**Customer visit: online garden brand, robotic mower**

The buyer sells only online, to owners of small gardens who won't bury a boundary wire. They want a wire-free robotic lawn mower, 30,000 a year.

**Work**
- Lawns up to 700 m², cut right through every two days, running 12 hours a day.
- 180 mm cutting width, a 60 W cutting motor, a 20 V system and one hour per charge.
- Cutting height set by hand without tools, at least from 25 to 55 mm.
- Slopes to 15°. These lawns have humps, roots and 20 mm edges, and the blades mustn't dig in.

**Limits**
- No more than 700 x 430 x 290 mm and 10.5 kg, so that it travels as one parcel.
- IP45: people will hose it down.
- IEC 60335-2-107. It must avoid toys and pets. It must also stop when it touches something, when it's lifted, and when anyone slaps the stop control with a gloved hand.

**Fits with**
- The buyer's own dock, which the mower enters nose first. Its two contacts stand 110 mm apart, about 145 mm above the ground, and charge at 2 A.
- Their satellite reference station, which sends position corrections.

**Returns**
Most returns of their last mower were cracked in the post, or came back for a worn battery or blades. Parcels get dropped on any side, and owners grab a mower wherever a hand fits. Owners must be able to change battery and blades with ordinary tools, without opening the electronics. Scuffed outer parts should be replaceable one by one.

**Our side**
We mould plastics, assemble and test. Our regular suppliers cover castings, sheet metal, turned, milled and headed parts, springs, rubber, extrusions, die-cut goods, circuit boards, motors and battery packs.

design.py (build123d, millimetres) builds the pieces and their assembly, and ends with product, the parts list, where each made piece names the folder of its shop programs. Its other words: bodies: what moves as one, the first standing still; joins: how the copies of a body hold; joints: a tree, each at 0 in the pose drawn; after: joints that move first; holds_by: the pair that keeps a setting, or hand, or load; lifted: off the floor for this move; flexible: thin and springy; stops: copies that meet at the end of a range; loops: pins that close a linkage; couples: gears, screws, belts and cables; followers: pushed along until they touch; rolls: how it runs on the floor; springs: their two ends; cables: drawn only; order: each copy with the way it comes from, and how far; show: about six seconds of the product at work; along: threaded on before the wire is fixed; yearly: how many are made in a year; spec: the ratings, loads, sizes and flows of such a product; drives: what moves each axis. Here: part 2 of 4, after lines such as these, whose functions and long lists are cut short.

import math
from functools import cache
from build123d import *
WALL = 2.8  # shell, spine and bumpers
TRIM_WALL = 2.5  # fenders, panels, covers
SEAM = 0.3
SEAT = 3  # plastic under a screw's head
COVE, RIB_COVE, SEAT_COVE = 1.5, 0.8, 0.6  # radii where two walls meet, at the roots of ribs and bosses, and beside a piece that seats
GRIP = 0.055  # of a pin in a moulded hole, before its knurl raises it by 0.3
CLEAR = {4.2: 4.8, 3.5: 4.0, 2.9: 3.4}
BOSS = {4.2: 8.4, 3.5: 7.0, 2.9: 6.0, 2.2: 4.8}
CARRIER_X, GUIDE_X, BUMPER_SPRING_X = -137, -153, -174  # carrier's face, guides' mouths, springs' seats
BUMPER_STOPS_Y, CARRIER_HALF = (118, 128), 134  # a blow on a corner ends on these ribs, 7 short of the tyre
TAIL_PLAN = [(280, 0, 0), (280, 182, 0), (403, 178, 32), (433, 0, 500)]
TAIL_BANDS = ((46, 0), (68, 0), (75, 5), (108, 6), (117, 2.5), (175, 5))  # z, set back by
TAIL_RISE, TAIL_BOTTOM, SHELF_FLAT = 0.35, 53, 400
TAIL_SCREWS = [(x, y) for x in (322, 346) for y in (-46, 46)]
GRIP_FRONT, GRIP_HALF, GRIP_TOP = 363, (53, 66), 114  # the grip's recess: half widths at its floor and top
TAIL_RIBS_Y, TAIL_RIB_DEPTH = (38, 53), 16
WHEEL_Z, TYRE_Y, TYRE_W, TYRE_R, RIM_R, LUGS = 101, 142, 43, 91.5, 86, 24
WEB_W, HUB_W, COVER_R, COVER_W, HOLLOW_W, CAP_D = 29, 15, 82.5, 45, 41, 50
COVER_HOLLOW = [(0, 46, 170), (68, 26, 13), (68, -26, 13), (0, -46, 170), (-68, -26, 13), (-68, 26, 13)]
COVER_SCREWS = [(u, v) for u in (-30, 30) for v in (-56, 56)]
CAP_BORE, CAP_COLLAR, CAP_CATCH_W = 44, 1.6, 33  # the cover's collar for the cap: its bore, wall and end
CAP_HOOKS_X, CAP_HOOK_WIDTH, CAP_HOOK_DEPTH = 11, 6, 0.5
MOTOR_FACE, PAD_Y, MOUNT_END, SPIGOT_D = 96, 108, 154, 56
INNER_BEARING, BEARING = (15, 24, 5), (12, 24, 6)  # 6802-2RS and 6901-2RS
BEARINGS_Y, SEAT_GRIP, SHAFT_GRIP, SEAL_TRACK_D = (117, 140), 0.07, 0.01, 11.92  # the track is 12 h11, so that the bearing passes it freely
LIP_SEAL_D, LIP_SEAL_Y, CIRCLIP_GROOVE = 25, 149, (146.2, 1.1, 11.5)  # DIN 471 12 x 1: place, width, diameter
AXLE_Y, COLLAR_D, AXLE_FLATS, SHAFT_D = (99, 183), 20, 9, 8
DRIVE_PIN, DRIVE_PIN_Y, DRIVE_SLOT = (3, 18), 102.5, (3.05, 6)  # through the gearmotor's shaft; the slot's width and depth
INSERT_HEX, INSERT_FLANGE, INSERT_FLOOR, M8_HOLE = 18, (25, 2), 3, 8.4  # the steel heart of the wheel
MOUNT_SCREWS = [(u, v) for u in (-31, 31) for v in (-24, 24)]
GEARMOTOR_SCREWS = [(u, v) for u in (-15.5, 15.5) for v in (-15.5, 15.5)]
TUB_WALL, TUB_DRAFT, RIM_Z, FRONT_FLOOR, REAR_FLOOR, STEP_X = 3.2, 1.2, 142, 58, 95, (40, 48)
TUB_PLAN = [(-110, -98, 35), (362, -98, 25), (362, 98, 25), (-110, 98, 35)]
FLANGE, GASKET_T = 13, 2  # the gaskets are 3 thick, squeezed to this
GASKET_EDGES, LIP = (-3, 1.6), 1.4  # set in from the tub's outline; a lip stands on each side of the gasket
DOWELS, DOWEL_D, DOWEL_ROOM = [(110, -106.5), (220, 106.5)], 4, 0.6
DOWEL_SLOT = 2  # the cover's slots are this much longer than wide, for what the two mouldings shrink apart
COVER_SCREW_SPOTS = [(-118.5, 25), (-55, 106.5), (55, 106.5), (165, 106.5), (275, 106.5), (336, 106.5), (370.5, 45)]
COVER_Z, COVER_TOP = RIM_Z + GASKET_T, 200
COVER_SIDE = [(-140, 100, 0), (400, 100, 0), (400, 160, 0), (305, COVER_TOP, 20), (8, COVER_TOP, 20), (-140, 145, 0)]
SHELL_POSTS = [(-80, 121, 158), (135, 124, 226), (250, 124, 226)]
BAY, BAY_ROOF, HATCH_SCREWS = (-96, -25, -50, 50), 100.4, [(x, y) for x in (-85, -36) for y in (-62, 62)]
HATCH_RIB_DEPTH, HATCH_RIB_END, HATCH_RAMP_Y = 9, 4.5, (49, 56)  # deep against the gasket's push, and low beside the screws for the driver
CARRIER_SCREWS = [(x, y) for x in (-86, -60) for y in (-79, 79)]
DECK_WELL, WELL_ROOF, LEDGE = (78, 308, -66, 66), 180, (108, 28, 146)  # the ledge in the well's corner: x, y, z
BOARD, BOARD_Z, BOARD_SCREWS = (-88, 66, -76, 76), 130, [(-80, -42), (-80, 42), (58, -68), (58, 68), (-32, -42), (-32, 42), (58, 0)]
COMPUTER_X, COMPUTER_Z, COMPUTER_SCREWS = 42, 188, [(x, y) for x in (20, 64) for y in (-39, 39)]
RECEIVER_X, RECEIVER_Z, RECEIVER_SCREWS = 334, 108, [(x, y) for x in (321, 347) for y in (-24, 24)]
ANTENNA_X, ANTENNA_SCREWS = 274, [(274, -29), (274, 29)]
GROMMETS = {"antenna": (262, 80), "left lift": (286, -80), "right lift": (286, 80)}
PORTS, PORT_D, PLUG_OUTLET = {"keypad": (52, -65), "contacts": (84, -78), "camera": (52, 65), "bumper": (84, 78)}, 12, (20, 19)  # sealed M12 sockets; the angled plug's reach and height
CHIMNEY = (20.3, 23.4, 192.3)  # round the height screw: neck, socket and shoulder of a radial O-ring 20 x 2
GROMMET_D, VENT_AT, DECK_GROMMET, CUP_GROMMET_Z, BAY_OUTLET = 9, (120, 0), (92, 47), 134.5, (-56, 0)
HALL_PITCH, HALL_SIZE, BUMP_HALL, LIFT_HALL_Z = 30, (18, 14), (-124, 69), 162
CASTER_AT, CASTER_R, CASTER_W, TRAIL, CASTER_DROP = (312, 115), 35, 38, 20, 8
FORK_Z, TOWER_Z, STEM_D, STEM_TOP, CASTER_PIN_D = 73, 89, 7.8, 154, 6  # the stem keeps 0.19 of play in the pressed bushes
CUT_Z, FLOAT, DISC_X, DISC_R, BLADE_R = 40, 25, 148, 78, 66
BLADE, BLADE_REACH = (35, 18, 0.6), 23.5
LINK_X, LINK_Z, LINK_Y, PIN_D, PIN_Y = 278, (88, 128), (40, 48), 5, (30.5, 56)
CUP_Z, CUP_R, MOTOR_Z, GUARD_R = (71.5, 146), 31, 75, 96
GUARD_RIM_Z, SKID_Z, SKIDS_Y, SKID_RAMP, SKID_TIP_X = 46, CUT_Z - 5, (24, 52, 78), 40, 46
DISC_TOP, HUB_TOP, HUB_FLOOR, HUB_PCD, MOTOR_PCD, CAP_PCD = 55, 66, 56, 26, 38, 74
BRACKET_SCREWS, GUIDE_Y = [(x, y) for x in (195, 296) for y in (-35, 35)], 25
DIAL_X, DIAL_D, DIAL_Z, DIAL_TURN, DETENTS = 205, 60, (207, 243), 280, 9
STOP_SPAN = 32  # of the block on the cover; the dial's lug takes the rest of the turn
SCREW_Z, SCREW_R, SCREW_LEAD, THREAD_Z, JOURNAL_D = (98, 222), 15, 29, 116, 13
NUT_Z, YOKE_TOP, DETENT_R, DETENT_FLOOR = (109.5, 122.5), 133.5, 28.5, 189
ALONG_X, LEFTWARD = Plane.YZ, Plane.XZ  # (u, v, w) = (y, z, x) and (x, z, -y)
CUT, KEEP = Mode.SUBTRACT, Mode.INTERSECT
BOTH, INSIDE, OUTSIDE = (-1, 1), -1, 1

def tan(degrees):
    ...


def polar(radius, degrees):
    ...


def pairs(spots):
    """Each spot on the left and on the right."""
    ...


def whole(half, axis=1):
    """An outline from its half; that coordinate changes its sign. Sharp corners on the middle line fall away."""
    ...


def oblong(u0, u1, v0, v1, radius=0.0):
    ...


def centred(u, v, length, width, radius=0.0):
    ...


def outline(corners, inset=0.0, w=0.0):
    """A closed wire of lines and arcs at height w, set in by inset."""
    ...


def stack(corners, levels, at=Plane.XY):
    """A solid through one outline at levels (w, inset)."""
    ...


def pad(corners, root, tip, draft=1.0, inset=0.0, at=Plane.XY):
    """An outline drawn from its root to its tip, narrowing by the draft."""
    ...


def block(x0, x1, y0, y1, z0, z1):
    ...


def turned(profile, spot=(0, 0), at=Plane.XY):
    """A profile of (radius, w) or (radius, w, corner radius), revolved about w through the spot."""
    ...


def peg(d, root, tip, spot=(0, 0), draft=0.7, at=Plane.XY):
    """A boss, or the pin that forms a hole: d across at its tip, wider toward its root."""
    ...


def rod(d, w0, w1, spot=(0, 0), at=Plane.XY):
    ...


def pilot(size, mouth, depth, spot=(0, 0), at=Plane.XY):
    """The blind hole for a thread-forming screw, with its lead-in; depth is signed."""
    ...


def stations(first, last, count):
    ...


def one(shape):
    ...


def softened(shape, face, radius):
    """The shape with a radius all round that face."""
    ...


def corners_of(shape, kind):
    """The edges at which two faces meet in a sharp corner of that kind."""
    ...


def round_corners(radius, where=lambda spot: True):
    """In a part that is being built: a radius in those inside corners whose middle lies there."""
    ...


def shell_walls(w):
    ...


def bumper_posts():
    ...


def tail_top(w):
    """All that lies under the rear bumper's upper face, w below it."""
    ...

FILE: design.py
@cache
def tail_skin(w):
    plan = whole([(x - w * 2 * (x == TAIL_PLAN[0][0]), y, r) for x, y, r in TAIL_PLAN])
    bands = stack(plan, [(z, back + w * 1.1) for z, back in TAIL_BANDS])
    middle = pad(whole([(0, 62, 0), (66, 62, 0), (104, 135, 0), (0, 135, 0)], 0), 428, 403 - 2 * w, -50, w * 1.5, ALONG_X) & stack(plan, [(40, 0.3 + w), (175, 2.5 + w)])
    return one((bands + middle) & tail_top(w))


def tail_rim():
    """What lies ahead of the rear bumper's rim, which follows the side panels."""
    return pad([(290, 20, 0), (301, 56, 0), (327, 72, 30), (354, 140, 300), (373, 200, 0), (373, 260, 0), (200, 260, 0), (200, 20, 0)], -250, 250, 0, at=LEFTWARD)


def tail_floor():
    return pad([(200, TAIL_BOTTOM - 3, 0), (460, TAIL_BOTTOM + 1, 0), (460, 0, 0), (200, 0, 0)], -250, 250, 0, at=LEFTWARD)


def tail_shelf():
    """The floor of the grip, by which the bumper is screwed under the tub; it thickens into the wall."""
    x, low = TAIL_SCREWS[0][0] - 8, REAR_FLOOR - SEAT
    side = [(x - 5, low, 0), (SHELF_FLAT, low, 0), (428, low - 0.45, 0), (428, REAR_FLOOR, 0), (x - 5, REAR_FLOOR, 0)]
    plan = whole([(x, 0, 0), (x, 54, 4), (427, 57, 0), (427, 0, 0)])
    shelf = one(one(pad(side, -60, 60, 0, at=LEFTWARD) & pad(plan, 80, 110, 0)) + tail_ribs())
    shelf = shelf.fillet(RIB_COVE, [edge for edge in corners_of(shelf, INSIDE) if abs((edge @ 0.5).Y) < TAIL_RIBS_Y[1] - 0.5])
    return one(shelf & (tail_skin(WALL / 2) + block(300, 405, -70, 70, 70, 110)))


def grip_recess(w, lean=0.4):
    """The hand's room over the shelf, grown by w; lean is the draft of its front wall."""
    rows = ((REAR_FLOOR - w / 2, GRIP_HALF[0] + w * 0.87, 0), (GRIP_TOP, GRIP_HALF[1] + w * 1.2, lean))
    return Solid.make_loft([outline(oblong(GRIP_FRONT + WALL + 0.4 - w - shift, 440, -half, half), w=z) for z, half, shift in rows], ruled=True)


def tail_ribs():
    """With the grip's cheeks they make a beam of the shelf, which bears a foot on the bumper."""
    x, top, low = TAIL_SCREWS[0][0] - 6, REAR_FLOOR - 1, REAR_FLOOR - SEAT - TAIL_RIB_DEPTH
    side = pad([(x, top, 0), (x + 0.3, top - 7, 0), (x + 26, low, 10), (427, low, 0), (427, top, 0)], -60, 60, 0, at=LEFTWARD)
    plan = whole([(300, 1.15, 0), (SHELF_FLAT, 1.15, 0), (440, 1.55, 0)])
    return [one(Pos(0, s * y) * pad(plan, top, low - 1, 0.6) & side) for y in TAIL_RIBS_Y for s in BOTH]


@cache
def make_rear_bumper():
    with BuildPart() as bumper:
        add(tail_skin(0))
        add(tail_skin(WALL), mode=CUT)
        add([tail_rim(), tail_floor(), shell_walls(-SEAM)], mode=CUT)
        add(tail_shelf())
        add(one(grip_recess(WALL, -0.4) & (tail_skin(WALL / 2) + shell_walls(-1))))
        add(grip_recess(0), mode=CUT)
        round_corners(COVE, lambda spot: spot.Z > REAR_FLOOR - 0.01 and abs(spot.Y) < GRIP_HALF[1] and grip_recess(0).distance_to(spot) < 0.01 or math.dist(spot, (GRIP_FRONT, 0, REAR_FLOOR)) < 1)
        add([rod(CLEAR[4.2], 60, REAR_FLOOR + 2, spot) for spot in TAIL_SCREWS], mode=CUT)
    return bumper.part


def bumper_guides(through=0):
    return [peg(10.2, CARRIER_X + SEAT + 1 + through, GUIDE_X - 1 - through, spot, 0, ALONG_X) for spot in bumper_posts()]


def bump_screws():
    return [(BUMP_HALL[0], s * HALL_PITCH / 2) for s in BOTH]


def tub_nose(z):
    return TUB_PLAN[0][0] + (RIM_Z - z) * tan(TUB_DRAFT)


def make_bumper_carrier():
    base = whole([(CARRIER_X + 0.25, 0, 0), (CARRIER_X + 0.25, CARRIER_HALF, 2), (-110, CARRIER_HALF, 6), (-52, 89, 3), (-52, 70, 3), (-107, 70, 3), (-107, 0, 0)])
    with BuildPart() as carrier:
        add(pad(base, FRONT_FLOOR - SEAT, FRONT_FLOOR, 0, -0.5))
        add(pad(oblong(CARRIER_X - 0.2, CARRIER_X + SEAT + 0.25, -CARRIER_HALF, CARRIER_HALF), FRONT_FLOOR - 1, 94, 0.6))
        round_corners(COVE, lambda spot: spot.X > CARRIER_X + 2 and abs(spot.Y) < 1)
        add([peg(15.5, CARRIER_X + 1, GUIDE_X, spot, 1, ALONG_X) for spot in bumper_posts()])
        add([Solid.make_loft([outline(oblong(CARRIER_X + 1, x, y - t, y + t), w=z) for x, t, z in ((-110, 1.4, FRONT_FLOOR - 1), (CARRIER_X + 2, 1, 92))], ruled=True)
             for y in (s * v for v in (84, *BUMPER_STOPS_Y) for s in BOTH)])
        add([Solid.make_loft([outline(oblong(CARRIER_X + 1, tub_nose(z) - 0.4, y - t, y + t), w=z) for t, z in ((1.5, FRONT_FLOOR - 1), (1.1, 92))], ruled=True) for y in (-24, 24)])  # a knock goes through these into the tub
        add([pad(oblong(CARRIER_X + 2, -56, y - 1.3, y + 1.3), FRONT_FLOOR - 1, FRONT_FLOOR - SEAT - 5) for y in (-87, -72, 72, 87)])
        add([peg(BOSS[2.9], FRONT_FLOOR - 1, BUMP_HALL[1], spot) for spot in bump_screws()])
        round_corners(RIB_COVE, lambda spot: abs(spot.Y) < CARRIER_HALF - 3 and (spot.X > CARRIER_X + 1 or spot.Z > FRONT_FLOOR + 2))
        add(bumper_guides() + [pilot(2.9, BUMP_HALL[1], -10, spot) for spot in bump_screws()] + [rod(CLEAR[4.2], 50, 60, spot) for spot in CARRIER_SCREWS], mode=CUT)
    return carrier.part


# ---------------------------------------------------------------- tub and inner cover


def axle_plane(side):
    """w is the distance from the mower's middle along the axle."""
    return Plane((0, 0, WHEEL_Z), x_dir=(1, 0, 0), z_dir=(0, side, 0))


def casters():
    return pairs([CASTER_AT])


@cache
def tub_skin(w):
    """The tub as one solid, w under its outer surface, with the battery bay open below."""
    side = [(-140, FRONT_FLOOR, 0), (STEP_X[0], FRONT_FLOOR, 6), (STEP_X[1], REAR_FLOOR, 2), (400, REAR_FLOOR, 0), (400, 260, 0), (-140, 260, 0)]
    body = one(pad(TUB_PLAN, 220, 40, TUB_DRAFT, w - (220 - RIM_Z) * tan(TUB_DRAFT)) & pad(side, -150, 150, 0, w, LEFTWARD))
    floor = [e for e in body.edges() if e.bounding_box().max.Z < REAR_FLOOR + w + 1 and len({f for f in body.faces() if e in f.edges() and abs(f.normal_at().Y) < 1e-6 and f.bounding_box().size.Y > 170}) == 1]
    body = body.fillet(4.2 - w, floor)
    bay = pad(oblong(*BAY, 3), FRONT_FLOOR - 5, BAY_ROOF + w, 1, -0.5 - w)
    return one(body - softened(bay, bay.faces().sort_by(Axis.Z)[-1], COVE + w))


@cache
def deck_well(w):
    ledge = pad(oblong(40, LEDGE[0], LEDGE[1], 100, 8), 200, LEDGE[2] + w, TUB_DRAFT, w - 1)
    well = one(pad(oblong(*DECK_WELL, 12), REAR_FLOOR - 5, WELL_ROOF + w, TUB_DRAFT, -w) - softened(ledge, ledge.faces().sort_by(Axis.Z)[0], COVE + TUB_WALL - w))
    return well.fillet(COVE + w, [edge for edge in corners_of(well, OUTSIDE) if edge.center().Z > RIM_Z])


def motor_hole(side):
    return turned([(0, 88), (SPIGOT_D / 2 + 0.15, 88), (SPIGOT_D / 2 + 0.15, PAD_Y - 6), (SPIGOT_D / 2 + 0.3, PAD_Y - 0.4), (SPIGOT_D / 2 + 0.7, PAD_Y), (SPIGOT_D / 2 + 0.7, PAD_Y + 1), (0, PAD_Y + 1)], at=axle_plane(side))


def tower_bore(spot):
    top, low, r = RIM_Z, TOWER_Z, (10 - GRIP * 1.5) / 2
    return turned([(0, low - 1), (5.4, low - 1), (5.4, low), (r, low + 0.4), (r, low + 9.5), (4.8, low + 10), (4.55, (low + top) / 2), (4.8, top - 10), (r, top - 9.5), (r, top - 0.4), (5.4, top), (5.4, top + 1), (0, top + 1)], spot)


def post_foot(spot):
    return BAY_ROOF if spot[0] < 0 else REAR_FLOOR


def post_hollows(w):
    """The board's posts are cored out from below."""
    return [peg(3 + 2 * w, post_foot(spot) - 1, BOARD_Z - 12.5 + w, spot) for spot in BOARD_SCREWS]


def gasket_groove():
    return pad(TUB_PLAN, RIM_Z, RIM_Z + 3, 0, GASKET_EDGES[0] - 0.3) - pad(TUB_PLAN, RIM_Z, RIM_Z + 3, 0, GASKET_EDGES[1] + 0.2)


@cache
def make_tub():
    roof, front, rear = WELL_ROOF + TUB_WALL, FRONT_FLOOR + TUB_WALL, REAR_FLOOR + TUB_WALL
    blind = [(spot, FRONT_FLOOR, 3.5) for spot in HATCH_SCREWS] + [(spot, FRONT_FLOOR, 4.2) for spot in CARRIER_SCREWS]
    blind += [(spot, REAR_FLOOR, 4.2) for spot in TAIL_SCREWS] + [(spot, WELL_ROOF, 4.2) for spot in BRACKET_SCREWS]
    posts = [(spot, post_foot(spot) + TUB_WALL, BOARD_Z) for spot in BOARD_SCREWS] + [(spot, rear, RECEIVER_Z) for spot in RECEIVER_SCREWS]
    with BuildPart() as tub:
        add(tub_skin(0) & block(-200, 400, -150, 150, 0, RIM_Z - 1))
        add(pad(TUB_PLAN, RIM_Z - 3, RIM_Z, 0, -FLANGE))
        add(pad(TUB_PLAN, RIM_Z - 1, RIM_Z + LIP, 0, GASKET_EDGES[0] - 0.3 - LIP) - gasket_groove())
        add([pad(oblong(x - 11, x + 11, *sorted((y * 0.9, y * 1.1)), 9), RIM_Z - 3, RIM_Z, 0) for x, y in casters()])
        add(tub_skin(TUB_WALL), mode=CUT)
        add(deck_well(TUB_WALL) & block(0, 400, -150, 150, rear - 1, 200))
        add(deck_well(0), mode=CUT)
        fillet(next(f for f in tub.faces() if f.inner_wires() and abs(f.center().Z - REAR_FLOOR) < 0.01).inner_wires()[0].edges(), COVE + TUB_WALL)
        round_corners(COVE, lambda spot: spot.Z < RIM_Z - 2)
        add([peg(BOSS[size], z + 1, z + 13.5, spot) for spot, z, size in blind] + [peg(BOSS[2.9] + 0.5, root - 1, top, spot) for spot, root, top in posts]
            + [peg(BOSS[3.5], RIM_Z - 1, RIM_Z - 11, spot) for spot in pairs(COVER_SCREW_SPOTS)] + [peg(16, RIM_Z - 1, TOWER_Z, spot, 0.6) for spot in casters()]
            + [peg(CHIMNEY[1] - 0.6, roof - 1, CHIMNEY[2], (DIAL_X, 0)), peg(CHIMNEY[0], roof - 1, COVER_TOP - SEAT - 0.4, (DIAL_X, 0))]
            + [peg(DOWEL_D, RIM_Z - 1, COVER_Z + SEAT + 6, spot, 1) for spot in DOWELS] + [peg(64.4, 95, PAD_Y, at=axle_plane(s), draft=1) for s in BOTH])
        add([peg(BOSS[4.2], 95, PAD_Y, spot, 1, axle_plane(s)) for spot in MOUNT_SCREWS for s in BOTH]
            + [pad(oblong(x + dx - 1.5, x + dx + 1.5, *sorted((math.copysign(95, y), math.copysign(111, y)))), RIM_Z - 1, REAR_FLOOR + 6, 0.6) for x, y in casters() for dx in (-5, 5)]
            + [pad(oblong(x - 1.3, x + 1.3, *sorted((s * 67.5, s * 96))), rear - 1, RIM_Z - 18, 0.7) for x in (130, 190, 250) for s in BOTH])
        round_corners(RIB_COVE, lambda spot: spot.Z < RIM_Z - 2 or abs(spot.Z - roof) < 0.01)
        add([pilot(size, z, 11.5, spot) for spot, z, size in blind] + [pilot(2.9, top, -9.8, spot) for spot, _, top in posts] + post_hollows(0)
            + [pilot(3.5, RIM_Z, -9.2, spot) for spot in pairs(COVER_SCREW_SPOTS)] + [tower_bore(spot) for spot in casters()]
            + [pilot(4.2, PAD_Y, -11, spot, axle_plane(s)) for spot in MOUNT_SCREWS for s in BOTH] + [motor_hole(s) for s in BOTH]
            + [peg(15.5, WELL_ROOF - 1, COVER_TOP, (DIAL_X, 0)), rod(GROMMET_D, LEDGE[2] - 1, LEDGE[2] + 5, DECK_GROMMET), rod(16, BAY_ROOF - 1, BAY_ROOF + 5, BAY_OUTLET)], mode=CUT)
    return tub.part


def make_gasket():
    with BuildPart() as gasket:
        with BuildSketch():
            add(Face(outline(TUB_PLAN, GASKET_EDGES[0]), [outline(TUB_PLAN, GASKET_EDGES[1])]))
        extrude(amount=3)
    return gasket.part


@cache
def cover_skin(w):
    body = one(pad(TUB_PLAN, COVER_Z - 6, 215, 3, w - 0.4) & pad(COVER_SIDE, -150, 150, 0, w, LEFTWARD))
    crown = [e for e in body.edges() if e.bounding_box().min.Z > COVER_Z + 4 and not (e.geom_type == GeomType.LINE and abs(e.tangent_at(0).Y) > 0.999 and -90 < e.center().X < 340)]
    body = body.fillet(5 - w, crown)
    domes = [peg(17 - 2 * w, COVER_Z - 6, z - w, (x, s * y), 1.5) for x, y, z in SHELL_POSTS for s in BOTH]
    return [body, *domes, *(peg(21.5 - 2 * w, COVER_Z - 6, STEM_TOP + 7.5 - w, spot, 2) for spot in casters())]


def lift_screws():
    return [(x + s * HALL_PITCH / 2, y) for x, y in casters() for s in BOTH]


def sector(inner, outer, middle, span):
    return [(*polar(r, middle + s * span / 2), 0) for r, s in ((inner, -1), (outer, -1), (outer, 1), (inner, 1))]


def chimney_socket():
    r, mouth, top = CHIMNEY[1] / 2, CHIMNEY[2] - 3, COVER_TOP - 1
    return turned([(r, top), (r + 0.1, mouth + 1.5), (r + 0.8, mouth), (r + 2.3, mouth), (r + 2.45, top)], (DIAL_X, 0))


def dowel_slots():
    """The chimney centres the cover. Each slot points at it, so that the dowels only keep the cover from turning."""
    wide = DOWEL_D + DOWEL_ROOM
    slot = pad(centred(0, 0, wide + DOWEL_SLOT, wide, wide / 2 - 0.05), RIM_Z, COVER_Z + SEAT + 1, 0)
    return [Pos(x, y) * Rot(0, 0, math.degrees(math.atan2(y, x - DIAL_X))) * slot for x, y in DOWELS]


@cache
def make_inner_cover():
    top, detent = COVER_Z + SEAT, (DIAL_X + DETENT_R, 0)
    ears = [oblong(x - 13, x + 13, *sorted((s * 100, s * (y + 12))), 10) for x, y, _ in SHELL_POSTS for s in BOTH]
    ears += [oblong(x - 21, x + 21, *sorted((y * 0.87, y * 1.12)), 10) for x, y in casters()]
    with BuildPart() as cover:
        add([pad(TUB_PLAN, COVER_Z, top, 0, -FLANGE)] + [pad(ear, COVER_Z, top, 0) for ear in ears])
        add([one(solid & block(-200, 400, -200, 200, COVER_Z + 1, 260)) for solid in cover_skin(0)])
        add(cover_skin(SEAT), mode=CUT)
        round_corners(COVE, lambda spot: abs(spot.Z - top) < 0.01 and abs(spot.Y) < 100)
        round_corners(RIB_COVE, lambda spot: spot.Z > top - 0.01)
        add([peg(7, COVER_Z + 1, RIM_Z, spot) for spot in pairs(COVER_SCREW_SPOTS)] + [peg(BOSS[2.9], top - 1, LIFT_HALL_Z, spot) for spot in lift_screws()]
            + [peg(BOSS[2.9], COVER_TOP - 1, COMPUTER_Z, spot) for spot in COMPUTER_SCREWS] + [peg(BOSS[2.9], COVER_TOP - 1, COVER_TOP - 11, spot) for spot in ANTENNA_SCREWS]
            + [peg(19, COVER_TOP - 1, DIAL_Z[0] - 3, (DIAL_X, 0)), peg(9.5, COVER_TOP - 1, DIAL_Z[0] - 0.7, detent), peg(9.5, COVER_TOP - 1, DETENT_FLOOR - 2, detent)]
            + [Pos(DIAL_X, 0) * pad(sector(15, 19, 0, STOP_SPAN), COVER_TOP - 1, DIAL_Z[0] + 2, 0.6, -0.06), chimney_socket()])
        round_corners(RIB_COVE, lambda spot: spot.X < 300 and min(abs(spot.Z - z) for z in (COVER_TOP - SEAT, COVER_TOP)) < 0.01)
        add([rod(CLEAR[3.5], RIM_Z - 1, top + 1, spot) for spot in pairs(COVER_SCREW_SPOTS)] + [pilot(2.9, LIFT_HALL_Z, -10, spot) for spot in lift_screws()]
            + [pilot(2.9, COMPUTER_Z, 9.5, spot) for spot in COMPUTER_SCREWS] + [pilot(2.9, COVER_TOP, -9, spot) for spot in ANTENNA_SCREWS]
            + [rod(CLEAR[4.2], z - 5, z + 1, (x, s * y)) for x, y, z in SHELL_POSTS for s in BOTH]
            + [rod(GROMMET_D, COVER_TOP - 5, COVER_TOP + 1, spot) for spot in (*GROMMETS.values(), VENT_AT)]
            + [rod(PORT_D + 0.2, COVER_TOP - 5, COVER_TOP + 1, spot) for spot in PORTS.values()] + dowel_slots()
            + [rod(JOURNAL_D + 0.3, COVER_TOP - 5, DIAL_Z[0], (DIAL_X, 0)), peg(5.2, DIAL_Z[0], DETENT_FLOOR, detent, 0.55)], mode=CUT)
    return cover.part


def make_hatch():
    x0, x1, y0, y1 = BAY
    low = FRONT_FLOOR - GASKET_T - SEAT
    deep, end, edge = low - HATCH_RIB_DEPTH, low - HATCH_RIB_END, y1 + 20
    rib_line = [(0, deep, 0), (HATCH_RAMP_Y[0], deep, 0), (HATCH_RAMP_Y[1], end, 0), (edge, end, 0), (edge, FRONT_FLOOR, 0), (0, FRONT_FLOOR, 0)]
    with BuildPart() as hatch:
        add(pad(oblong(x0 - 7, x1 + 7, y0 - 18, y1 + 18, 8), low + SEAT, low, 3))
        add([peg(7, low + 1, FRONT_FLOOR, spot) for spot in HATCH_SCREWS])
        add([pad(centred(x, 0, 2.4, 128, 1), low + 1, deep, 2) for x in (x0 - 2.5, x0 + 3, x0 + 21, x0 + 30.5, x1 - 30.5, x1 - 21, x1 - 3, x1 + 2.5)])
        add(pad(whole(rib_line, axis=0), x0 - 10, x1 + 10, 0, at=ALONG_X), mode=KEEP)
        add([rod(CLEAR[3.5], low - 1, FRONT_FLOOR + 1, spot) for spot in HATCH_SCREWS], mode=CUT)
    return hatch.part


def make_hatch_gasket():
    """Its two bridges press the pack against the bay's roof."""
    with BuildPart() as gasket:
        with BuildSketch():
            add(Face(outline(oblong(*BAY, 3), -6.5), [outline(oblong(*BAY, 3), -0.8)]))
            with Locations(*((sum(BAY[:2]) / 2, s * 36) for s in BOTH)):
                Rectangle(BAY[1] - BAY[0] + 4, 8)
        extrude(amount=3)
    return gasket.part


# ---------------------------------------------------------------- wheel drives


def mount_bore(stock=0.0):
    """The seats are moulded with stock and draft, and then bored."""
    r, seal, (inner, outer), wide = (BEARING[1] - SEAT_GRIP) / 2, LIP_SEAL_D / 2, BEARINGS_Y, INNER_BEARING[2]
    mouth, floor, ledge = r - stock, r - 1.4 * stock, stock / 2
    return turned([(0, PAD_Y - 1), (r + 0.6, PAD_Y - 1), (r + 0.3, inner - 0.6), (mouth, inner + 2 * stock), (floor, inner + wide - ledge), (r - 1.1, inner + wide - ledge), (r - 1.25, (inner + wide + outer) / 2),
                   (r - 1.1, outer + ledge), (floor, outer + ledge), (mouth, LIP_SEAL_Y + ledge), (seal - 1.3 * stock, LIP_SEAL_Y + ledge), (seal - stock, MOUNT_END - 0.5 - stock), (seal + 0.5, MOUNT_END), (0, MOUNT_END)])


def make_motor_mount(stock=0.0):
    face, inner = PAD_Y + 3.5, math.hypot(*GEARMOTOR_SCREWS[0]) - 3.5
    with BuildPart() as mount:
        add(pad(centred(0, 0, 75, 68, 10), PAD_Y, face))
        add(turned([(25, PAD_Y + 1), (25.2, MOTOR_FACE), (SPIGOT_D / 2 - 0.7, MOTOR_FACE), (SPIGOT_D / 2 - 0.15, MOTOR_FACE + 0.6), (SPIGOT_D / 2, PAD_Y + 1)]))
        post = pad([(inner, -3.5, 3.4), (26, -3.5, 0), (26, 3.5, 0), (inner, 3.5, 3.4)], MOTOR_FACE, PAD_Y + 1, -0.7)
        add([Rot(0, 0, a) * post for a in range(45, 360, 90)] + [peg(30, face - 1, MOUNT_END)])
        gusset = Solid.make_loft([outline(oblong(13, r, -t, t), w=w) for r, t, w in ((32, 1.5, face - 1), (14.8, 1.1, 143))], ruled=True)
        add([Rot(0, 0, a) * gusset for a in range(0, 360, 90)])
        round_corners(COVE, lambda spot: spot.Z > PAD_Y + 1 or math.hypot(spot.X, spot.Y) < 26)
        round_corners(SEAT_COVE, lambda spot: abs(spot.Z - PAD_Y) < 0.01 and math.hypot(spot.X, spot.Y) > SPIGOT_D / 2 - 1)
        add([mount_bore(stock), turned([(28.9, PAD_Y - 0.01), (31.6, PAD_Y - 0.01), (31.5, PAD_Y + 1.5, SEAT_COVE), (29, PAD_Y + 1.5, SEAT_COVE)])], mode=CUT)
        add([pilot(2.9, MOTOR_FACE, 12, spot) for spot in GEARMOTOR_SCREWS] + [rod(CLEAR[4.2], PAD_Y - 1, face + 1, spot) for spot in MOUNT_SCREWS], mode=CUT)
    return mount.part


AXLE_NUT_Y = TYRE_Y + WEB_W - INSERT_FLOOR  # the nut clamps the insert's floor on this shoulder, steel on steel
FLATS_Y = TYRE_Y + HUB_W - INSERT_FLANGE[1] - 0.3
INNER_SEAT_R, OUTER_SEAT_R = ((bearing[0] + SHAFT_GRIP) / 2 for bearing in (INNER_BEARING, BEARING))
# The axle steps down outward, so that each bearing is pressed over its own seat only.
AXLE_PROFILE = [(COLLAR_D / 2 - 0.5, AXLE_Y[0]), (COLLAR_D / 2, AXLE_Y[0] + 0.5), (COLLAR_D / 2, BEARINGS_Y[0] - 2.5), (8.5, BEARINGS_Y[0] - 1), (8.5, BEARINGS_Y[0]), (INNER_SEAT_R, BEARINGS_Y[0]),
                (INNER_SEAT_R, BEARINGS_Y[0] + 6), (7, BEARINGS_Y[0] + 7.5), (7, BEARINGS_Y[1] - 2), (OUTER_SEAT_R, BEARINGS_Y[1] - 1), (OUTER_SEAT_R, CIRCLIP_GROOVE[0] + 0.3), (SEAL_TRACK_D / 2, CIRCLIP_GROOVE[0] + 0.8),
                (SEAL_TRACK_D / 2, AXLE_NUT_Y - 0.6), (SEAL_TRACK_D / 2 - 0.3, AXLE_NUT_Y), (3.1, AXLE_NUT_Y), (3.1, AXLE_NUT_Y + 2), (4, AXLE_NUT_Y + 2.9), (4, AXLE_Y[1] - 1), (3, AXLE_Y[1])]
AXLE_BORE_DEPTH, AXLE_CENTRE = 13, 2

def make_axle():
    y0 = AXLE_Y[0]
    with BuildPart() as axle:
        with BuildSketch(Plane.XZ):
            Polygon((SHAFT_D / 2 + 0.4, y0), *AXLE_PROFILE, (AXLE_CENTRE / 2, AXLE_Y[1]), (0, AXLE_Y[1] - AXLE_CENTRE / 2 / tan(30)), (0, y0 + AXLE_BORE_DEPTH), (SHAFT_D / 2, y0 + AXLE_BORE_DEPTH), (SHAFT_D / 2, y0 + 0.4), align=None)
        revolve(axis=Axis.Z)
        add([block(s * AXLE_FLATS / 2, s * 9, -9, 9, FLATS_Y, AXLE_NUT_Y + 1) for s in BOTH], mode=CUT)
        add(block(-COLLAR_D, COLLAR_D, -DRIVE_SLOT[0] / 2, DRIVE_SLOT[0] / 2, y0 - 1, y0 + DRIVE_SLOT[1]), mode=CUT)
        at, wide, root = CIRCLIP_GROOVE
        add(rod(COLLAR_D, at, at + wide) - rod(root, at, at + wide), mode=CUT)
    return axle.part


def rim_point(w):
    """On the rim's outer half, which tapers from the parting."""
    return RIM_R - (w - WEB_W + 1.5) * tan(0.9), w


def make_wheel_hub():
    r, web = RIM_R, WEB_W
    with BuildPart() as hub:
        with BuildSketch(Plane.XZ):
            Polygon((0, HUB_W), (12.6, HUB_W), (12.8, web - 3), (r - 3.3, web - 3), (r - 2.6, 0), (r - 0.4, 0), (r, web - 1.5), rim_point(TYRE_W + 0.6), (r - 2.4, TYRE_W + 0.6), (r - 2.7, web), (0, web), align=None)
        revolve(axis=Axis.Z)
        round_corners(COVE)
        rib = Solid.make_loft([outline(oblong(11.5, r - 2, -t, t), w=w) for t, w in ((1.2, web - 2), (1, HUB_W + 1))], ruled=True)
        add([Rot(0, 0, a) * rib for a in range(0, 360, 45)])
        add(turned([(39, web - 2), (39.2, HUB_W + 2), (41, HUB_W + 2), (41.2, web - 2)]))
        round_corners(RIB_COVE)
        with BuildSketch():
            RegularPolygon((INSERT_HEX - GRIP) / 2, 6, major_radius=False)
            with Locations(*COVER_SCREWS):
                Circle(CLEAR[3.5] / 2)
        extrude(amount=TYRE_W, mode=CUT)
    return hub.part


INSERT_SOCKET = (AXLE_FLATS + 0.06, SEAL_TRACK_D + 0.08, 1)  # across the axle's flats, across its round, corner radius


def make_hub_insert():
    """Its socket takes the axle's flats, and its hexagon drives the hub, which lies between its flange and the washer."""
    with BuildPart() as insert:
        with BuildSketch(Plane.XY.offset(HUB_W)):
            Circle(INSERT_FLANGE[0] / 2)
        extrude(amount=-INSERT_FLANGE[1])
        with BuildSketch(Plane.XY.offset(HUB_W)):
            RegularPolygon(INSERT_HEX / 2, 6, major_radius=False)
        extrude(amount=WEB_W - HUB_W)
        with BuildSketch():
            RectangleRounded(*INSERT_SOCKET)
        extrude(amount=WEB_W - INSERT_FLOOR, mode=CUT)
        add(rod(M8_HOLE, 0, WEB_W), mode=CUT)
    return insert.part


def make_tyre():
    half, tip = TYRE_W / 2, math.sqrt(WHEEL_Z**2 - 1.3**2)
    lug = [(TYRE_R - 2, -4.4, 0), (tip, -1.3, 0), (tip, 1.3, 0), (TYRE_R - 2, 4.4, 0)]
    with BuildPart() as tyre:
        with BuildSketch(Plane.XZ):
            Polygon((RIM_R - 0.4, 0), (TYRE_R - 0.4, 0), (TYRE_R, half), (TYRE_R - 0.4, TYRE_W), rim_point(TYRE_W), (RIM_R, WEB_W - 1.5), align=None)
        revolve(axis=Axis.Z)
        rows = ((pad(lug, half, TYRE_W, 0.7), 0), (pad(lug, half, 0, 0.7), 0.5))
        add([Rot(0, 0, 360 * (k + shift) / LUGS) * shape for shape, shift in rows for k in range(LUGS)])
    return tyre.part


@cache
def wheel_cover_skin(w):
    dish = turned([(0, HOLLOW_W - 5 - w), (COVER_R - w, HOLLOW_W - 5 - w), (COVER_R - 0.25 - w, COVER_W - 0.6 - w, 3 - w), (60, COVER_W - w), (0, COVER_W - w)])
    dish = one(dish - stack(COVER_HOLLOW, [(HOLLOW_W - w, 10 - w * 0.3), (COVER_W + 1, -3.5 - w * 2.8)]))
    floor = min(dish.faces().filter_by(GeomType.PLANE), key=lambda f: abs(f.center().Z - HOLLOW_W + w))
    return softened(dish, floor, 10 + w)


def make_wheel_cover():
    r, back = CAP_BORE / 2, HOLLOW_W - TRIM_WALL
    collar = [(0, CAP_CATCH_W), (r + CAP_COLLAR, CAP_CATCH_W), (r + CAP_COLLAR + 0.1, back, RIB_COVE), (r + 4, back), (r + 4, back + 1), (0, back + 1)]
    bore = [(0, CAP_CATCH_W), (r, CAP_CATCH_W), (r + 0.1, HOLLOW_W - 0.6), (r + 0.7, HOLLOW_W), (0, HOLLOW_W)]
    with BuildPart() as cover:
        add(wheel_cover_skin(0))
        add(wheel_cover_skin(TRIM_WALL), mode=CUT)
        add([peg(BOSS[3.5], COVER_W - 1, WEB_W, spot) for spot in COVER_SCREWS] + [turned(collar)])
        add([pilot(3.5, WEB_W, 13, spot) for spot in COVER_SCREWS] + [turned(bore)], mode=CUT)
    return cover.part


def make_wheel_cap():
    """Four hooks snap behind the cover's collar. The backs of their barbs lean, so that a blade under the rim levers it off."""
    r, bore, seat, crest, tip = CAP_D / 2, CAP_BORE / 2, HOLLOW_W, CAP_CATCH_W - CAP_HOOK_DEPTH, CAP_CATCH_W - 2.7
    hook = [(bore - 0.1, seat, 0.4), (bore - 0.2, CAP_CATCH_W + 0.2), (bore + CAP_HOOK_DEPTH, crest), (bore + CAP_HOOK_DEPTH, crest - 0.3), (bore - 0.3, tip), (bore - 1.2, tip), (bore - 1.5, COVER_W - 2.6)]
    strips = [pad(centred(s * CAP_HOOKS_X, 0, CAP_HOOK_WIDTH, CAP_D), seat, tip) for s in BOTH]
    with BuildPart() as cap:
        add(turned([(0, COVER_W), (r - 0.1, COVER_W - 0.5, 1.2), (r, seat), *hook, (0, COVER_W - 2.3)]))
        add(block(-r, r, -r, r, tip, seat).cut(*strips), mode=CUT)
    return cap.part


# ---------------------------------------------------------------- casters


def caster_half_skin(w):
    half = CASTER_W / 2
    with BuildPart(mode=Mode.PRIVATE) as dish:
        with BuildSketch(Plane.XZ):
            with BuildLine():
                Polyline((CASTER_R - 9, half - w), (0, half - w), (0, -w), (CASTER_R - w, -w))
                Spline((CASTER_R - w, -w), (CASTER_R - 1.6 - w, 11.5 - w / 3), (CASTER_R - 9, half - w), tangents=((-0.04, 1), (-1, 0)))
            make_face()
        revolve(axis=Axis.Z)
    return dish.part


def make_caster_half():
    """Two halves, each with a pin and a socket, are welded into a hollow wheel."""
    with BuildPart() as half:
        add(caster_half_skin(0))
        add(caster_half_skin(3), mode=CUT)
        add([peg(11, CASTER_W / 2 - 1, 0), peg(11, CASTER_W / 2 - 1, CASTER_W / 2 + 0.7)])
        add([peg(6, CASTER_W / 2 - 1, 0, (0, 14)), peg(4, CASTER_W / 2 - 1, 0, (0, -14)), peg(2.8, 1, -3, (0, -14), 2)])
        add(peg(2.75, -1, CASTER_W / 2 - 3, (0, 14)), mode=CUT)
        add([Rot(0, 0, a) * pad(oblong(CASTER_R - 1.1, CASTER_R + 2, -0.9, 0.9), 15, -1, 1) for a in range(9, 360, 18)], mode=CUT)
        add([peg(CASTER_PIN_D + 0.3, -1, CASTER_W / 2 + 1), turned([(20, CASTER_W / 2 + 1), (20.6, CASTER_W / 2 - 0.8), (22, CASTER_W / 2 - 0.8), (22.6, CASTER_W / 2 + 1)])], mode=CUT)
    return half.part


FORK_Y = CASTER_W / 2 + 1
FORK_SIDE = [(-12.85, FORK_Z + 9, 0), (-13, FORK_Z - 4, 6), (TRAIL - 6, CASTER_R - 9, 7), (TRAIL + 10, CASTER_R - 9, 7), (TRAIL - 2, FORK_Z + 9, 0)]


def fork_front(w):
    return pad(whole([(0, 10, 0), (FORK_Y + 3.9 - w, 10, 0), (FORK_Y + 3.2 - w, FORK_Z + 3.5 - w, 9 - w), (0, FORK_Z + 3.5 - w, 0)], 0), -40, 60, 0, at=ALONG_X)


def fork_hole():
    return rod(CASTER_PIN_D - GRIP, -30, 30, (TRAIL, CASTER_R), LEFTWARD)


def make_caster_fork():
    """Built about the swivel's axis; the wheel trails toward +x."""
    with BuildPart() as fork:
        add(pad(FORK_SIDE, -40, 40, 0, at=LEFTWARD))
        add(fork_front(0), mode=KEEP)
        add(fork_front(3.5), mode=CUT)
        add(peg(14.5, FORK_Z + 1, TOWER_Z - 1))
        add([rod(STEM_D - GRIP, FORK_Z - 1, TOWER_Z), fork_hole()], mode=CUT)
    return fork.part


def headed(d, length, head_d, head_h, grooves=()):
    """A pin's profile from the head's top to the tip; the head bears at w = 0."""
    r, cuts = d / 2, [p for at, wide, root in grooves for p in ((d / 2, at), (root / 2, at), (root / 2, at + wide), (d / 2, at + wide))]
    return [(0, -head_h), (head_d / 2 - 0.4, -head_h), (head_d / 2, -head_h + 0.4), (head_d / 2, 0), (r, 0), *cuts, (r, length - 0.6), (r - 0.4, length), (0, length)]


CLIP_T = 0.7  # DIN 6799, sizes 4 and 6
STEM_GROOVE = (RIM_Z + 1 + CASTER_DROP - FORK_Z, CLIP_T + 0.05, 6)
CASTER_PIN = (CASTER_PIN_D, 2 * (FORK_Y + 3.7), 10, 1.8)
LINK_PIN = (PIN_D, PIN_Y[1] - PIN_Y[0], 8.5, 1.6)
GUIDE_PIN, GUIDE_GROOVE, GUIDE_HEAD_Z = (PIN_D, 84.5, 7.5, 1.3), (81.5, CLIP_T + 0.05, 4), WELL_ROOF - 1.5
STEM = (STEM_D, STEM_TOP - FORK_Z, 12, 2.4)


def revolved(profile):
    with BuildPart() as piece:
        with BuildSketch(Plane.XZ):
            Polygon(*profile, align=None)
        revolve(axis=Axis.Z)
    return piece.part


def make_caster_stem():
    return revolved(headed(*STEM, [STEM_GROOVE]))


def make_caster_pin():
    return revolved(headed(*CASTER_PIN))


# ---------------------------------------------------------------- floating deck

DISC_AT = (DISC_X, 0)
LINK_LENGTH = LINK_X - DISC_X
BOSS_Y = LINK_Y[0] - 0.3


def ring_of(count, pcd, first=0.0, centre=(0, 0)):
    return [(centre[0] + u, centre[1] + v) for u, v in (polar(pcd / 2, first + 360 * k / count) for k in range(count))]


def pin_holes(x, side, heights=LINK_Z, deep=PIN_Y[0] - 0.5):
    r = (PIN_D - GRIP) / 2
    return [turned([(0, side * deep), (r, side * deep), (r, side * (BOSS_Y - 0.4)), (r + 0.4, side * BOSS_Y), (r + 0.4, side * (BOSS_Y + 1)), (0, side * (BOSS_Y + 1))], (x, z), LEFTWARD) for z in heights]


def pin_bosses(x, root):
    bosses = [peg(11, s * root, s * BOSS_Y, (x, z), 1, LEFTWARD) for z in LINK_Z for s in BOTH]
    return bosses + [pad(oblong(x - 1.5, x + 1.5, *LINK_Z), s * root, s * (BOSS_Y - 1), 1, at=LEFTWARD) for s in BOTH]


def make_guide_pin():
    """Its head is shut in between the bracket and the well's roof; its clip keeps nut and screw when the dial is off."""
    return revolved(headed(*GUIDE_PIN, [GUIDE_GROOVE]))


def make_link_pin():
    return revolved(headed(*LINK_PIN))


def link_holes():
    """Two eyes, and the slot for the yoke's pins."""
    slot = centred(DIAL_X - LINK_X - 0.7, 0, PIN_D + 2.2, PIN_D + 0.2, PIN_D / 2 + 0.05)
    return [rod(PIN_D + 0.2, -60, 60, (x, 0), LEFTWARD) for x in (0, -LINK_LENGTH)] + [pad(slot, -60, 60, 0, at=LEFTWARD)]


def make_deck_link():
    """A frame of two arms; the rear pivot is its origin."""
    middle = sum(LINK_Y) / 2
    with BuildPart() as link:
        for way in BOTH:
            add([pad(centred(-LINK_LENGTH / 2, s * middle, LINK_LENGTH - 4, 4), 0, way * 7, 1.5) for s in BOTH])
            add([pad(centred(x, 0, 2.8, 2 * middle), 0, way * 6, 1.5) for x in (-40, -19)])
        add(block(-40, -19, -middle, middle, -1.4, 1.4))
        add([rod(13.6, s * LINK_Y[0], s * LINK_Y[1], (x, 0), LEFTWARD) for x in (0, -LINK_LENGTH) for s in BOTH])
        add([rod(13.2, s * LINK_Y[0], s * LINK_Y[1], (DIAL_X - LINK_X - 0.7, 0), LEFTWARD) for s in BOTH])
        add(link_holes(), mode=CUT)
    return link.part


def bracket_box(w):
    post = pad(centred(LINK_X, 0, 24, 66, 4 + w * 0.7), WELL_ROOF + w, LINK_Z[0] - 9 + w, 0.8, w)
    return softened(post, post.faces().sort_by(Axis.Z)[0], COVE)


def make_deck_bracket():
    low = WELL_ROOF - SEAT
    with BuildPart() as bracket:
        add(pad(oblong(DIAL_X - 16, LINK_X + 24, -43, 43, 6), low, WELL_ROOF, 0))
        add(bracket_box(0))
        round_corners(COVE)
        add(pin_bosses(LINK_X, 30) + [peg(10.5, low + 1, low - 14, (DIAL_X, s * GUIDE_Y)) for s in BOTH])
        add([Solid.make_loft([outline(oblong(x, LINK_X - 9, y - t, y + t), w=z) for x, t, z in ((DIAL_X, 1.4, low + 1), (LINK_X - 11, 1, low - 32))], ruled=True) for y in (-GUIDE_Y, GUIDE_Y)])
        round_corners(RIB_COVE)
        add([bracket_box(3), rod(JOURNAL_D + 0.9, low - 1, WELL_ROOF + 1, (DIAL_X, 0))], mode=CUT)
        add([hole for s in BOTH for hole in pin_holes(LINK_X, s, deep=28)], mode=CUT)
        add([hole for s in BOTH for hole in (rod(PIN_D - GRIP, low - 15, WELL_ROOF, (DIAL_X, s * GUIDE_Y)), rod(8, GUIDE_HEAD_Z, WELL_ROOF + 1, (DIAL_X, s * GUIDE_Y)))], mode=CUT)
        add([rod(CLEAR[4.2], low - 1, WELL_ROOF + 1, spot) for spot in BRACKET_SCREWS], mode=CUT)
    return bracket.part


def cap_screws():
    return ring_of(4, CAP_PCD, 45, DISC_AT)


def motor_screws():
    return ring_of(3, MOTOR_PCD, 0, DISC_AT)


def guard_screws():
    return ring_of(3, MOTOR_PCD, 60, DISC_AT)


def cup_rim(z0, z1):
    return [rod(2 * CUP_R + 5, z0, z1, DISC_AT)] + [rod(9, z0, z1, spot) for spot in cap_screws()]


def cup_body(w):
    return turned([(0, CUP_Z[0] + w * 3.5 / 3), (CUP_R - 1 - w, CUP_Z[0] + w * 3.5 / 3, 4 - w), (CUP_R - w, CUP_Z[1] + w), (0, CUP_Z[1] + w)], DISC_AT)


def cup_outlet():
    return rod(GROMMET_D, DISC_X - 24, DISC_X - 60, (0, CUP_GROMMET_Z), ALONG_X)


def make_motor_cup():
    top = CUP_Z[1]
    with BuildPart() as cup:
        add(cup_body(0))
        add(cup_rim(top - 3, top) + pin_bosses(DISC_X, 28) + [peg(15, DISC_X - 28, DISC_X - CUP_R - 0.5, (0, CUP_GROMMET_Z), 1, ALONG_X)])
        add([peg(BOSS[2.9], top - 1, top - 10, spot) for spot in cap_screws()])
        round_corners(RIB_COVE, lambda spot: abs(spot.Z - top + 3) < 0.01 and math.dist((spot.X, spot.Y), DISC_AT) < CUP_R + 1 or abs(spot.X - DISC_X) < 8)
        add([cup_body(3), cup_outlet()] + pin_holes(DISC_X, -1) + pin_holes(DISC_X, 1), mode=CUT)
        add(turned([(25.5, MOTOR_Z - 1), (25.6, MOTOR_Z + 4.5), (CUP_R - 3.2, MOTOR_Z + 9), (CUP_R - 3.3, MOTOR_Z - 1)], DISC_AT))  # seat of the O-ring round the motor
        add([pilot(2.9, top, -8.5, spot) for spot in cap_screws()] + [rod(22.2, 70, 76, DISC_AT)] + [rod(4.5, 70, 76, spot) for spot in motor_screws() + guard_screws()], mode=CUT)
    return cup.part


def make_cup_cap():
    """Its knob meets the well's roof when the deck has floated right up."""
    z, knob = CUP_Z[1], WELL_ROOF - FLOAT
    with BuildPart() as cap:
        add(cup_rim(z, z + 3.6))
        add([peg(16, z + 1, knob, DISC_AT, 3), turned([(25.4, z + 1), (25.6, z - 3), (27.2, z - 3), (27.8, z - 2), (27.85, z + 1)], DISC_AT)])
        add([peg(11, z - 1, knob - 2.5, DISC_AT, 3), turned([(28.9, z - 0.01), (31.6, z - 0.01), (31.5, z + 1.5), (29, z + 1.5)], DISC_AT)], mode=CUT)
        add([rod(CLEAR[2.9], z - 1, z + 5, spot) for spot in cap_screws()], mode=CUT)
    return cap.part


def guard_bell(w):
    """The guard as one solid, w under its outer surface; its skirt reaches below the blade screws."""
    z, r, low = CUP_Z[0] - w, GUARD_R - w, SKID_Z - w
    return turned([(0, z), (33 - w * 0.12, z, 10 - w), (GUARD_R - 5 - w * 0.76, 58 - w * 0.84, 7 - w), (r - w * 0.08, GUARD_RIM_Z), (r + 0.4, low), (0, low)], DISC_AT)


def guard_windows():
    """Grass comes in between the skids, and the clippings leave at the back."""
    spans = [(-SKIDS_Y[0], SKIDS_Y[0])] + [sorted((s * a, s * b)) for a, b in zip(SKIDS_Y, SKIDS_Y[1:]) for s in BOTH]
    plans = [oblong(DISC_X - 120, DISC_X, y0 + 3.5, y1 - 3.5) for y0, y1 in spans] + [oblong(DISC_X + 20, DISC_X + 120, -70, 70)]
    return [pad(plan, SKID_Z - 1, GUARD_RIM_Z, 3) for plan in plans]


def skid_ramp(y):
    """The foot and the tip of the slope on which the deck climbs a hump, as (x, z)."""
    foot = DISC_X - math.sqrt(GUARD_R**2 - y**2) - 2
    run = min(foot - SKID_TIP_X, 30)
    return (foot, SKID_Z), (foot - run, SKID_Z + run * tan(SKID_RAMP))


def skid(y):
    foot, (x, z) = skid_ramp(y)
    root = DISC_X - math.sqrt((GUARD_R - 11) ** 2 - y**2)
    side = pad([(root, SKID_Z, 0), (*foot, 0), (x, z, 0), (x + 0.2, z + 2.5, 0), (root, 58.5, 0)], -100, 100, 0, at=LEFTWARD)
    return one(pad(oblong(30, DISC_X, y - 1.75, y + 1.75), SKID_Z, 66, 0.7) & side)


def make_guard():
    z = CUP_Z[0]
    with BuildPart() as guard:
        add(guard_bell(0))
        add([skid(s * y) for y in SKIDS_Y for s in BOTH])
        add([guard_bell(TRIM_WALL), *guard_windows()], mode=CUT)
        add([rod(22, z - 4, z + 1, DISC_AT)] + [rod(4.5, z - 4, z + 1, spot) for spot in guard_screws()] + [rod(8.6, z - 4, z + 1, spot) for spot in motor_screws()], mode=CUT)
        add(pad(oblong(DISC_X + 34, DISC_X + 76, -4, 4, 3), 55, z + 1, 0), mode=CUT)  # the way of the key to the hub's set screw
    return guard.part


DISC_LOW = CUT_Z + BLADE[2] + 0.6  # the disc's flat underside, which the blades swing under


def blade_spots():
    return ring_of(3, 2 * BLADE_R)


def make_disc():
    z = DISC_LOW
    with BuildPart() as disc:
        add(turned([(7.05, DISC_TOP), (23, DISC_TOP, 8), (50, z + 3, 20), (DISC_R - 2.9, z + 3, 1), (DISC_R - 2.6, z + 7), (DISC_R, z + 7), (DISC_R - 0.3, z, 2.5), (49, z, 23), (22.2, DISC_TOP - 3, 5), (7.05, DISC_TOP - 3)]))
        add([peg(11, z + 1, z + 10, spot, 2) for spot in blade_spots()])
        add([rod(5, z - 1, z + 8, spot) for spot in blade_spots()] + [rod(4.5, z, DISC_TOP + 1, spot) for spot in ring_of(3, HUB_PCD, 60)], mode=CUT)
    return disc.part


HUB_FLANGE = (36, 6)
HUB_SET_Z = HUB_TOP - 1
HUB_PROFILE = [(6.5, DISC_TOP - 3), (7, DISC_TOP - 2.5), (7, DISC_TOP), (HUB_FLANGE[0] / 2 - 0.5, DISC_TOP), (HUB_FLANGE[0] / 2, DISC_TOP + 0.5), (HUB_FLANGE[0] / 2, DISC_TOP + HUB_FLANGE[1] - 0.5),
               (HUB_FLANGE[0] / 2 - 0.5, DISC_TOP + HUB_FLANGE[1]), (9, DISC_TOP + HUB_FLANGE[1]), (9, HUB_TOP + 2.5), (8.5, HUB_TOP + 3)]


def make_disc_hub():
    """A screw draws its floor against the end of the motor's shaft, which sets its height; the set screw only drives it."""
    r, low, top = SHAFT_D / 2, HUB_PROFILE[0][1], HUB_PROFILE[-1][1]
    with BuildPart() as hub:
        with BuildSketch(Plane.XZ):
            Polygon(*HUB_PROFILE, (r + 0.4, top), (r, top - 0.4), (r, HUB_FLOOR), (2.25, HUB_FLOOR), (2.25, low), align=None)
        revolve(axis=Axis.Z)
        add([rod(4, low, top, spot) for spot in ring_of(3, HUB_PCD, 60)] + [rod(4, 0, 10, (0, HUB_SET_Z), ALONG_X)], mode=CUT)
    return hub.part


BLADE_HOLE, BLADE_BEVEL = 6.3, 18


def make_blade():
    """Ground along both long edges, since the disc runs both ways in turn."""
    length, width, t = BLADE
    with BuildPart() as blade:
        with BuildSketch(ALONG_X.offset(BLADE_REACH - length)):
            Polygon((-width / 2, 0), (width / 2, 0), (width / 2 - t / tan(BLADE_BEVEL), t), (t / tan(BLADE_BEVEL) - width / 2, t), align=None)
        extrude(amount=length)
        Cylinder(BLADE_HOLE / 2, 5, mode=CUT)
    return blade.part


BLADE_SCREW = {"head": (10, 2.6), "shoulder": (6, DISC_LOW - CUT_Z), "relief": (2.9, 1.4), "thread": (4, 7), "socket": (3, 1.8)}


def make_blade_screw():
    """The shoulder seats on the insert, and leaves the blade free. The head bears at w = 0."""
    (head, high), (shoulder, long), (neck, relief), (d, thread), (flats, deep) = BLADE_SCREW.values()
    with BuildPart() as screw:
        with BuildSketch(Plane.XZ):
            Polygon((0, high), (head / 2 - 1.2, high), (head / 2, high - 1.2), (head / 2, 0), (shoulder / 2, 0), (shoulder / 2, -long), (neck / 2, -long), (neck / 2, -long - relief),
                    (d / 2, -long - relief), (d / 2, 0.5 - long - thread), (d / 2 - 0.5, -long - thread), (0, -long - thread), align=None)
        revolve(axis=Axis.Z)
        with BuildSketch(Plane.XY.offset(high)):
            RegularPolygon(flats / 2, 6, major_radius=False)
        extrude(amount=-deep, mode=CUT)
    return screw.part


# ---------------------------------------------------------------- height setting, built about the dial's axis

THREAD_T, THREAD_PLAY, TOOTH_T, TOOTH_SPAN = 2.8, 0.15, 4, (2, 24)  # each of the nut's two teeth spans these angles
THREAD_SPAN = DIAL_TURN / 2 + TOOTH_SPAN[1] + 2
NUT_BORE = SCREW_R + 0.5


def helical(section, first, last):
    """A section of (radius, height over the thread's middle), swept along the right-handed thread between two angles."""
    start = Pos(0, 0, THREAD_Z + SCREW_LEAD * first / 360) * Rot(0, 0, first)
    path = Wire([start * Edge.make_helix(SCREW_LEAD, SCREW_LEAD * (last - first) / 360, SCREW_R)])
    return Solid.sweep(start * (Plane.XZ * Face(outline([(*p, 0)[:3] for p in section]))), path, is_frenet=True)


def journal(z):
    """The radius of the screw's tapered neck."""
    return JOURNAL_D / 2 - (z - COVER_TOP) * tan(0.75)


def screw_bore():
    foot, top, shoulder = *SCREW_Z, WELL_ROOF - SEAT - 0.3
    return turned([(0, foot - 1), (6.2, foot - 1), (5.1, shoulder - 3), (4, shoulder - 2), (3.5, top - 15.5), (0, top - 15.5)])


SCREW_FLAT, SCREW_GATE = (5, DIAL_Z[0] + 1), (-4, 0)  # the flat: from the axis, and where it begins; the dial has a pocket over the gate


def thread_run(section):
    """The section along the whole thread. Both ends lean, for the mould shuts along them."""
    run = helical(section, -THREAD_SPAN - 3, THREAD_SPAN + 17)
    for s, past in ((-1, 5), (1, 20)):
        end = Plane((0, 0, THREAD_Z + SCREW_LEAD * s * THREAD_SPAN / 360), z_dir=(*polar(1, s * (THREAD_SPAN + 90)), tan(3.5)))
        run -= pad(sector(5, 80, s * (THREAD_SPAN + past / 2 - 3), past + 6), 40, 150, 0).split(end, Keep.TOP)
    return one(run)


def make_height_screw():
    """Less than one turn of a square thread, so that it leaves a plain mould."""
    foot, top, shoulder, half = *SCREW_Z, WELL_ROOF - SEAT - 0.3, THREAD_T / 2
    thread = thread_run([(7, -33), (9, -33), (9.45, -half), (SCREW_R, -half), (SCREW_R, half), (7, half)])
    with BuildPart() as screw:
        add(turned([(0, foot), (8.9, foot), (7.8, shoulder), (journal(shoulder), shoulder), (journal(top), top - 0.5), (journal(top) - 0.5, top), (0, top)]))
        add(thread & block(-20, 20, -20, 20, foot, top))
        add([screw_bore(), pilot(4.2, top, -13), pad(oblong(SCREW_FLAT[0], 9, -9, 9), top + 1, SCREW_FLAT[1], 0.6, -0.1)], mode=CUT)
    return screw.part


def guide_ring(low, top):
    """A ring round the screw, with an eye for each guide pin."""
    with BuildPart(mode=Mode.PRIVATE) as ring:
        add([peg(2 * NUT_BORE + 5.6, low, top)] + [peg(10, low, top, (0, s * GUIDE_Y)) for s in BOTH] + [pad(oblong(-1.7, 1.7, -GUIDE_Y, GUIDE_Y), low, top)])
        add([peg(2 * NUT_BORE, low - 1, top + 1)] + guide_holes(low, top), mode=CUT)
    return ring.part


def guide_holes(low, top):
    """One is a slot, since nylon swells in the wet."""
    return [rod(PIN_D + 0.25, low - 1, top + 1, (0, -GUIDE_Y)), pad(centred(0, GUIDE_Y, PIN_D + 0.25, PIN_D + 1.2, 2.6), low - 1, top + 1, 0)]


def nut_reliefs():
    """The way of the steel that forms the top of each tooth."""
    gap, (first, last) = THREAD_T / 2 + THREAD_PLAY, TOOTH_SPAN
    return [helical([(9, top), (NUT_BORE + 0.3, top), (NUT_BORE + 0.45, 10), (9, 10)], *span) for top, span in ((-gap, (first, last)), (gap + TOOTH_T, (-last, -first)))]


def make_height_nut():
    """One tooth rides on the thread, and the other, beside it, runs under it."""
    gap, (first, last) = THREAD_T / 2 + THREAD_PLAY, TOOTH_SPAN
    with BuildPart() as nut:
        add(guide_ring(*NUT_Z))
        add(nut_reliefs(), mode=CUT)
        add(helical(oblong(9.8, NUT_BORE + 1, gap, gap + TOOTH_T), -last, -first))
        add(helical(oblong(9.8, NUT_BORE + 1, -gap - TOOTH_T, -gap), first, last))
    return nut.part


def yoke_holes(side):
    return pin_holes(0, side, LINK_Z[1:])


def make_lift_yoke():
    """It hangs in the upper link, lies on the nut, and leaves it when the deck rides over a hump."""
    with BuildPart() as yoke:
        add(guide_ring(NUT_Z[1], YOKE_TOP))
        add([pad(oblong(-5, 5, *sorted((s * (GUIDE_Y + 3), s * BOSS_Y))), NUT_Z[1], YOKE_TOP, 0.7, -0.1) for s in BOTH])
        add(yoke_holes(-1) + yoke_holes(1), mode=CUT)
    return yoke.part


NOTCH_DEPTH, DIAL_DISH = 2.4, (17, DIAL_Z[1] - 7)
CAP_LEG, CAP_LEG_Y, CAP_BARB = (6, 1.2), 12.6, 0.45  # the cap's snap legs: section, outer face
CAP_FLAT = 0.7  # from the dish's wall: under the pry notch the cap has a flat for its gate


def dial_notches():
    low, r = DIAL_Z[0], DIAL_D / 2
    notch = pad([(-NOTCH_DEPTH - 1, low - 1, 0), (NOTCH_DEPTH + 1, low - 1, 0), (0, low + NOTCH_DEPTH, 0)], r - 5, r + 2, 0, at=ALONG_X)
    return [Rot(0, 0, a) * notch for a in stations(-DIAL_TURN / 2, DIAL_TURN / 2, DETENTS)]


def make_dial():
    (low, top), r, (dish, floor), seat = DIAL_Z, DIAL_D / 2, DIAL_DISH, SCREW_Z[1]
    with BuildPart() as dial:
        add(turned([(0, seat), (0, seat + SEAT), (6.4, seat + SEAT, COVE), (6.7, floor), (dish, floor, 0.6), (dish, floor + 2.8), (dish + 0.2, top - 1.5), (dish + 1.5, top), (r - 0.6, top, 2.5), (r, low), (r - 2.8, low), (r - 3.3, top - 2.5, COVE),
                    (dish + 2.5, top - 2.5, COVE), (dish + 2.3, floor - 2.5), (9.4, floor - 2.5, COVE), (9, low - 3), (journal(low - 3) + 0.1, low - 3), (journal(seat) + 0.1, seat)][::-1]))
        add(pad(oblong(SCREW_FLAT[0] + 0.15, 7.5, -4.4, 4.4), seat + 1, SCREW_FLAT[1] + 0.5, 0.6, -0.1))
        lug = sector(6.9, 19.5, 180, 360 - DIAL_TURN - STOP_SPAN)
        add(pad(lug, floor - 1, low - 2.6, 0.6, -0.28).cut(pad(lug, low - 3, floor - 2.5, 0.6, 2), peg(17, floor, low - 4)))
        add(dial_notches() + [block(-CAP_LEG[0] / 2 - 0.3, CAP_LEG[0] / 2 + 0.3, s * (CAP_LEG_Y - 2.6), s * (CAP_LEG_Y + 0.05), floor - 3, floor + 1) for s in BOTH], mode=CUT)
        add([rod(CLEAR[4.2], seat - 1, floor), pad(centred(*SCREW_GATE, 3.8, 3.6, 0.8), seat - 1, seat + 0.6), block(-r + 2, -dish - 3, -0.6, 0.6, top - 0.5, top + 1)], mode=CUT)
    return dial.part


def cap_gaps():
    """The skirt is open beside each leg."""
    floor = DIAL_DISH[1]
    return [block(-4, 4, s * CAP_LEG_Y, s * 40, floor - 3, floor + 2.8) for s in BOTH]
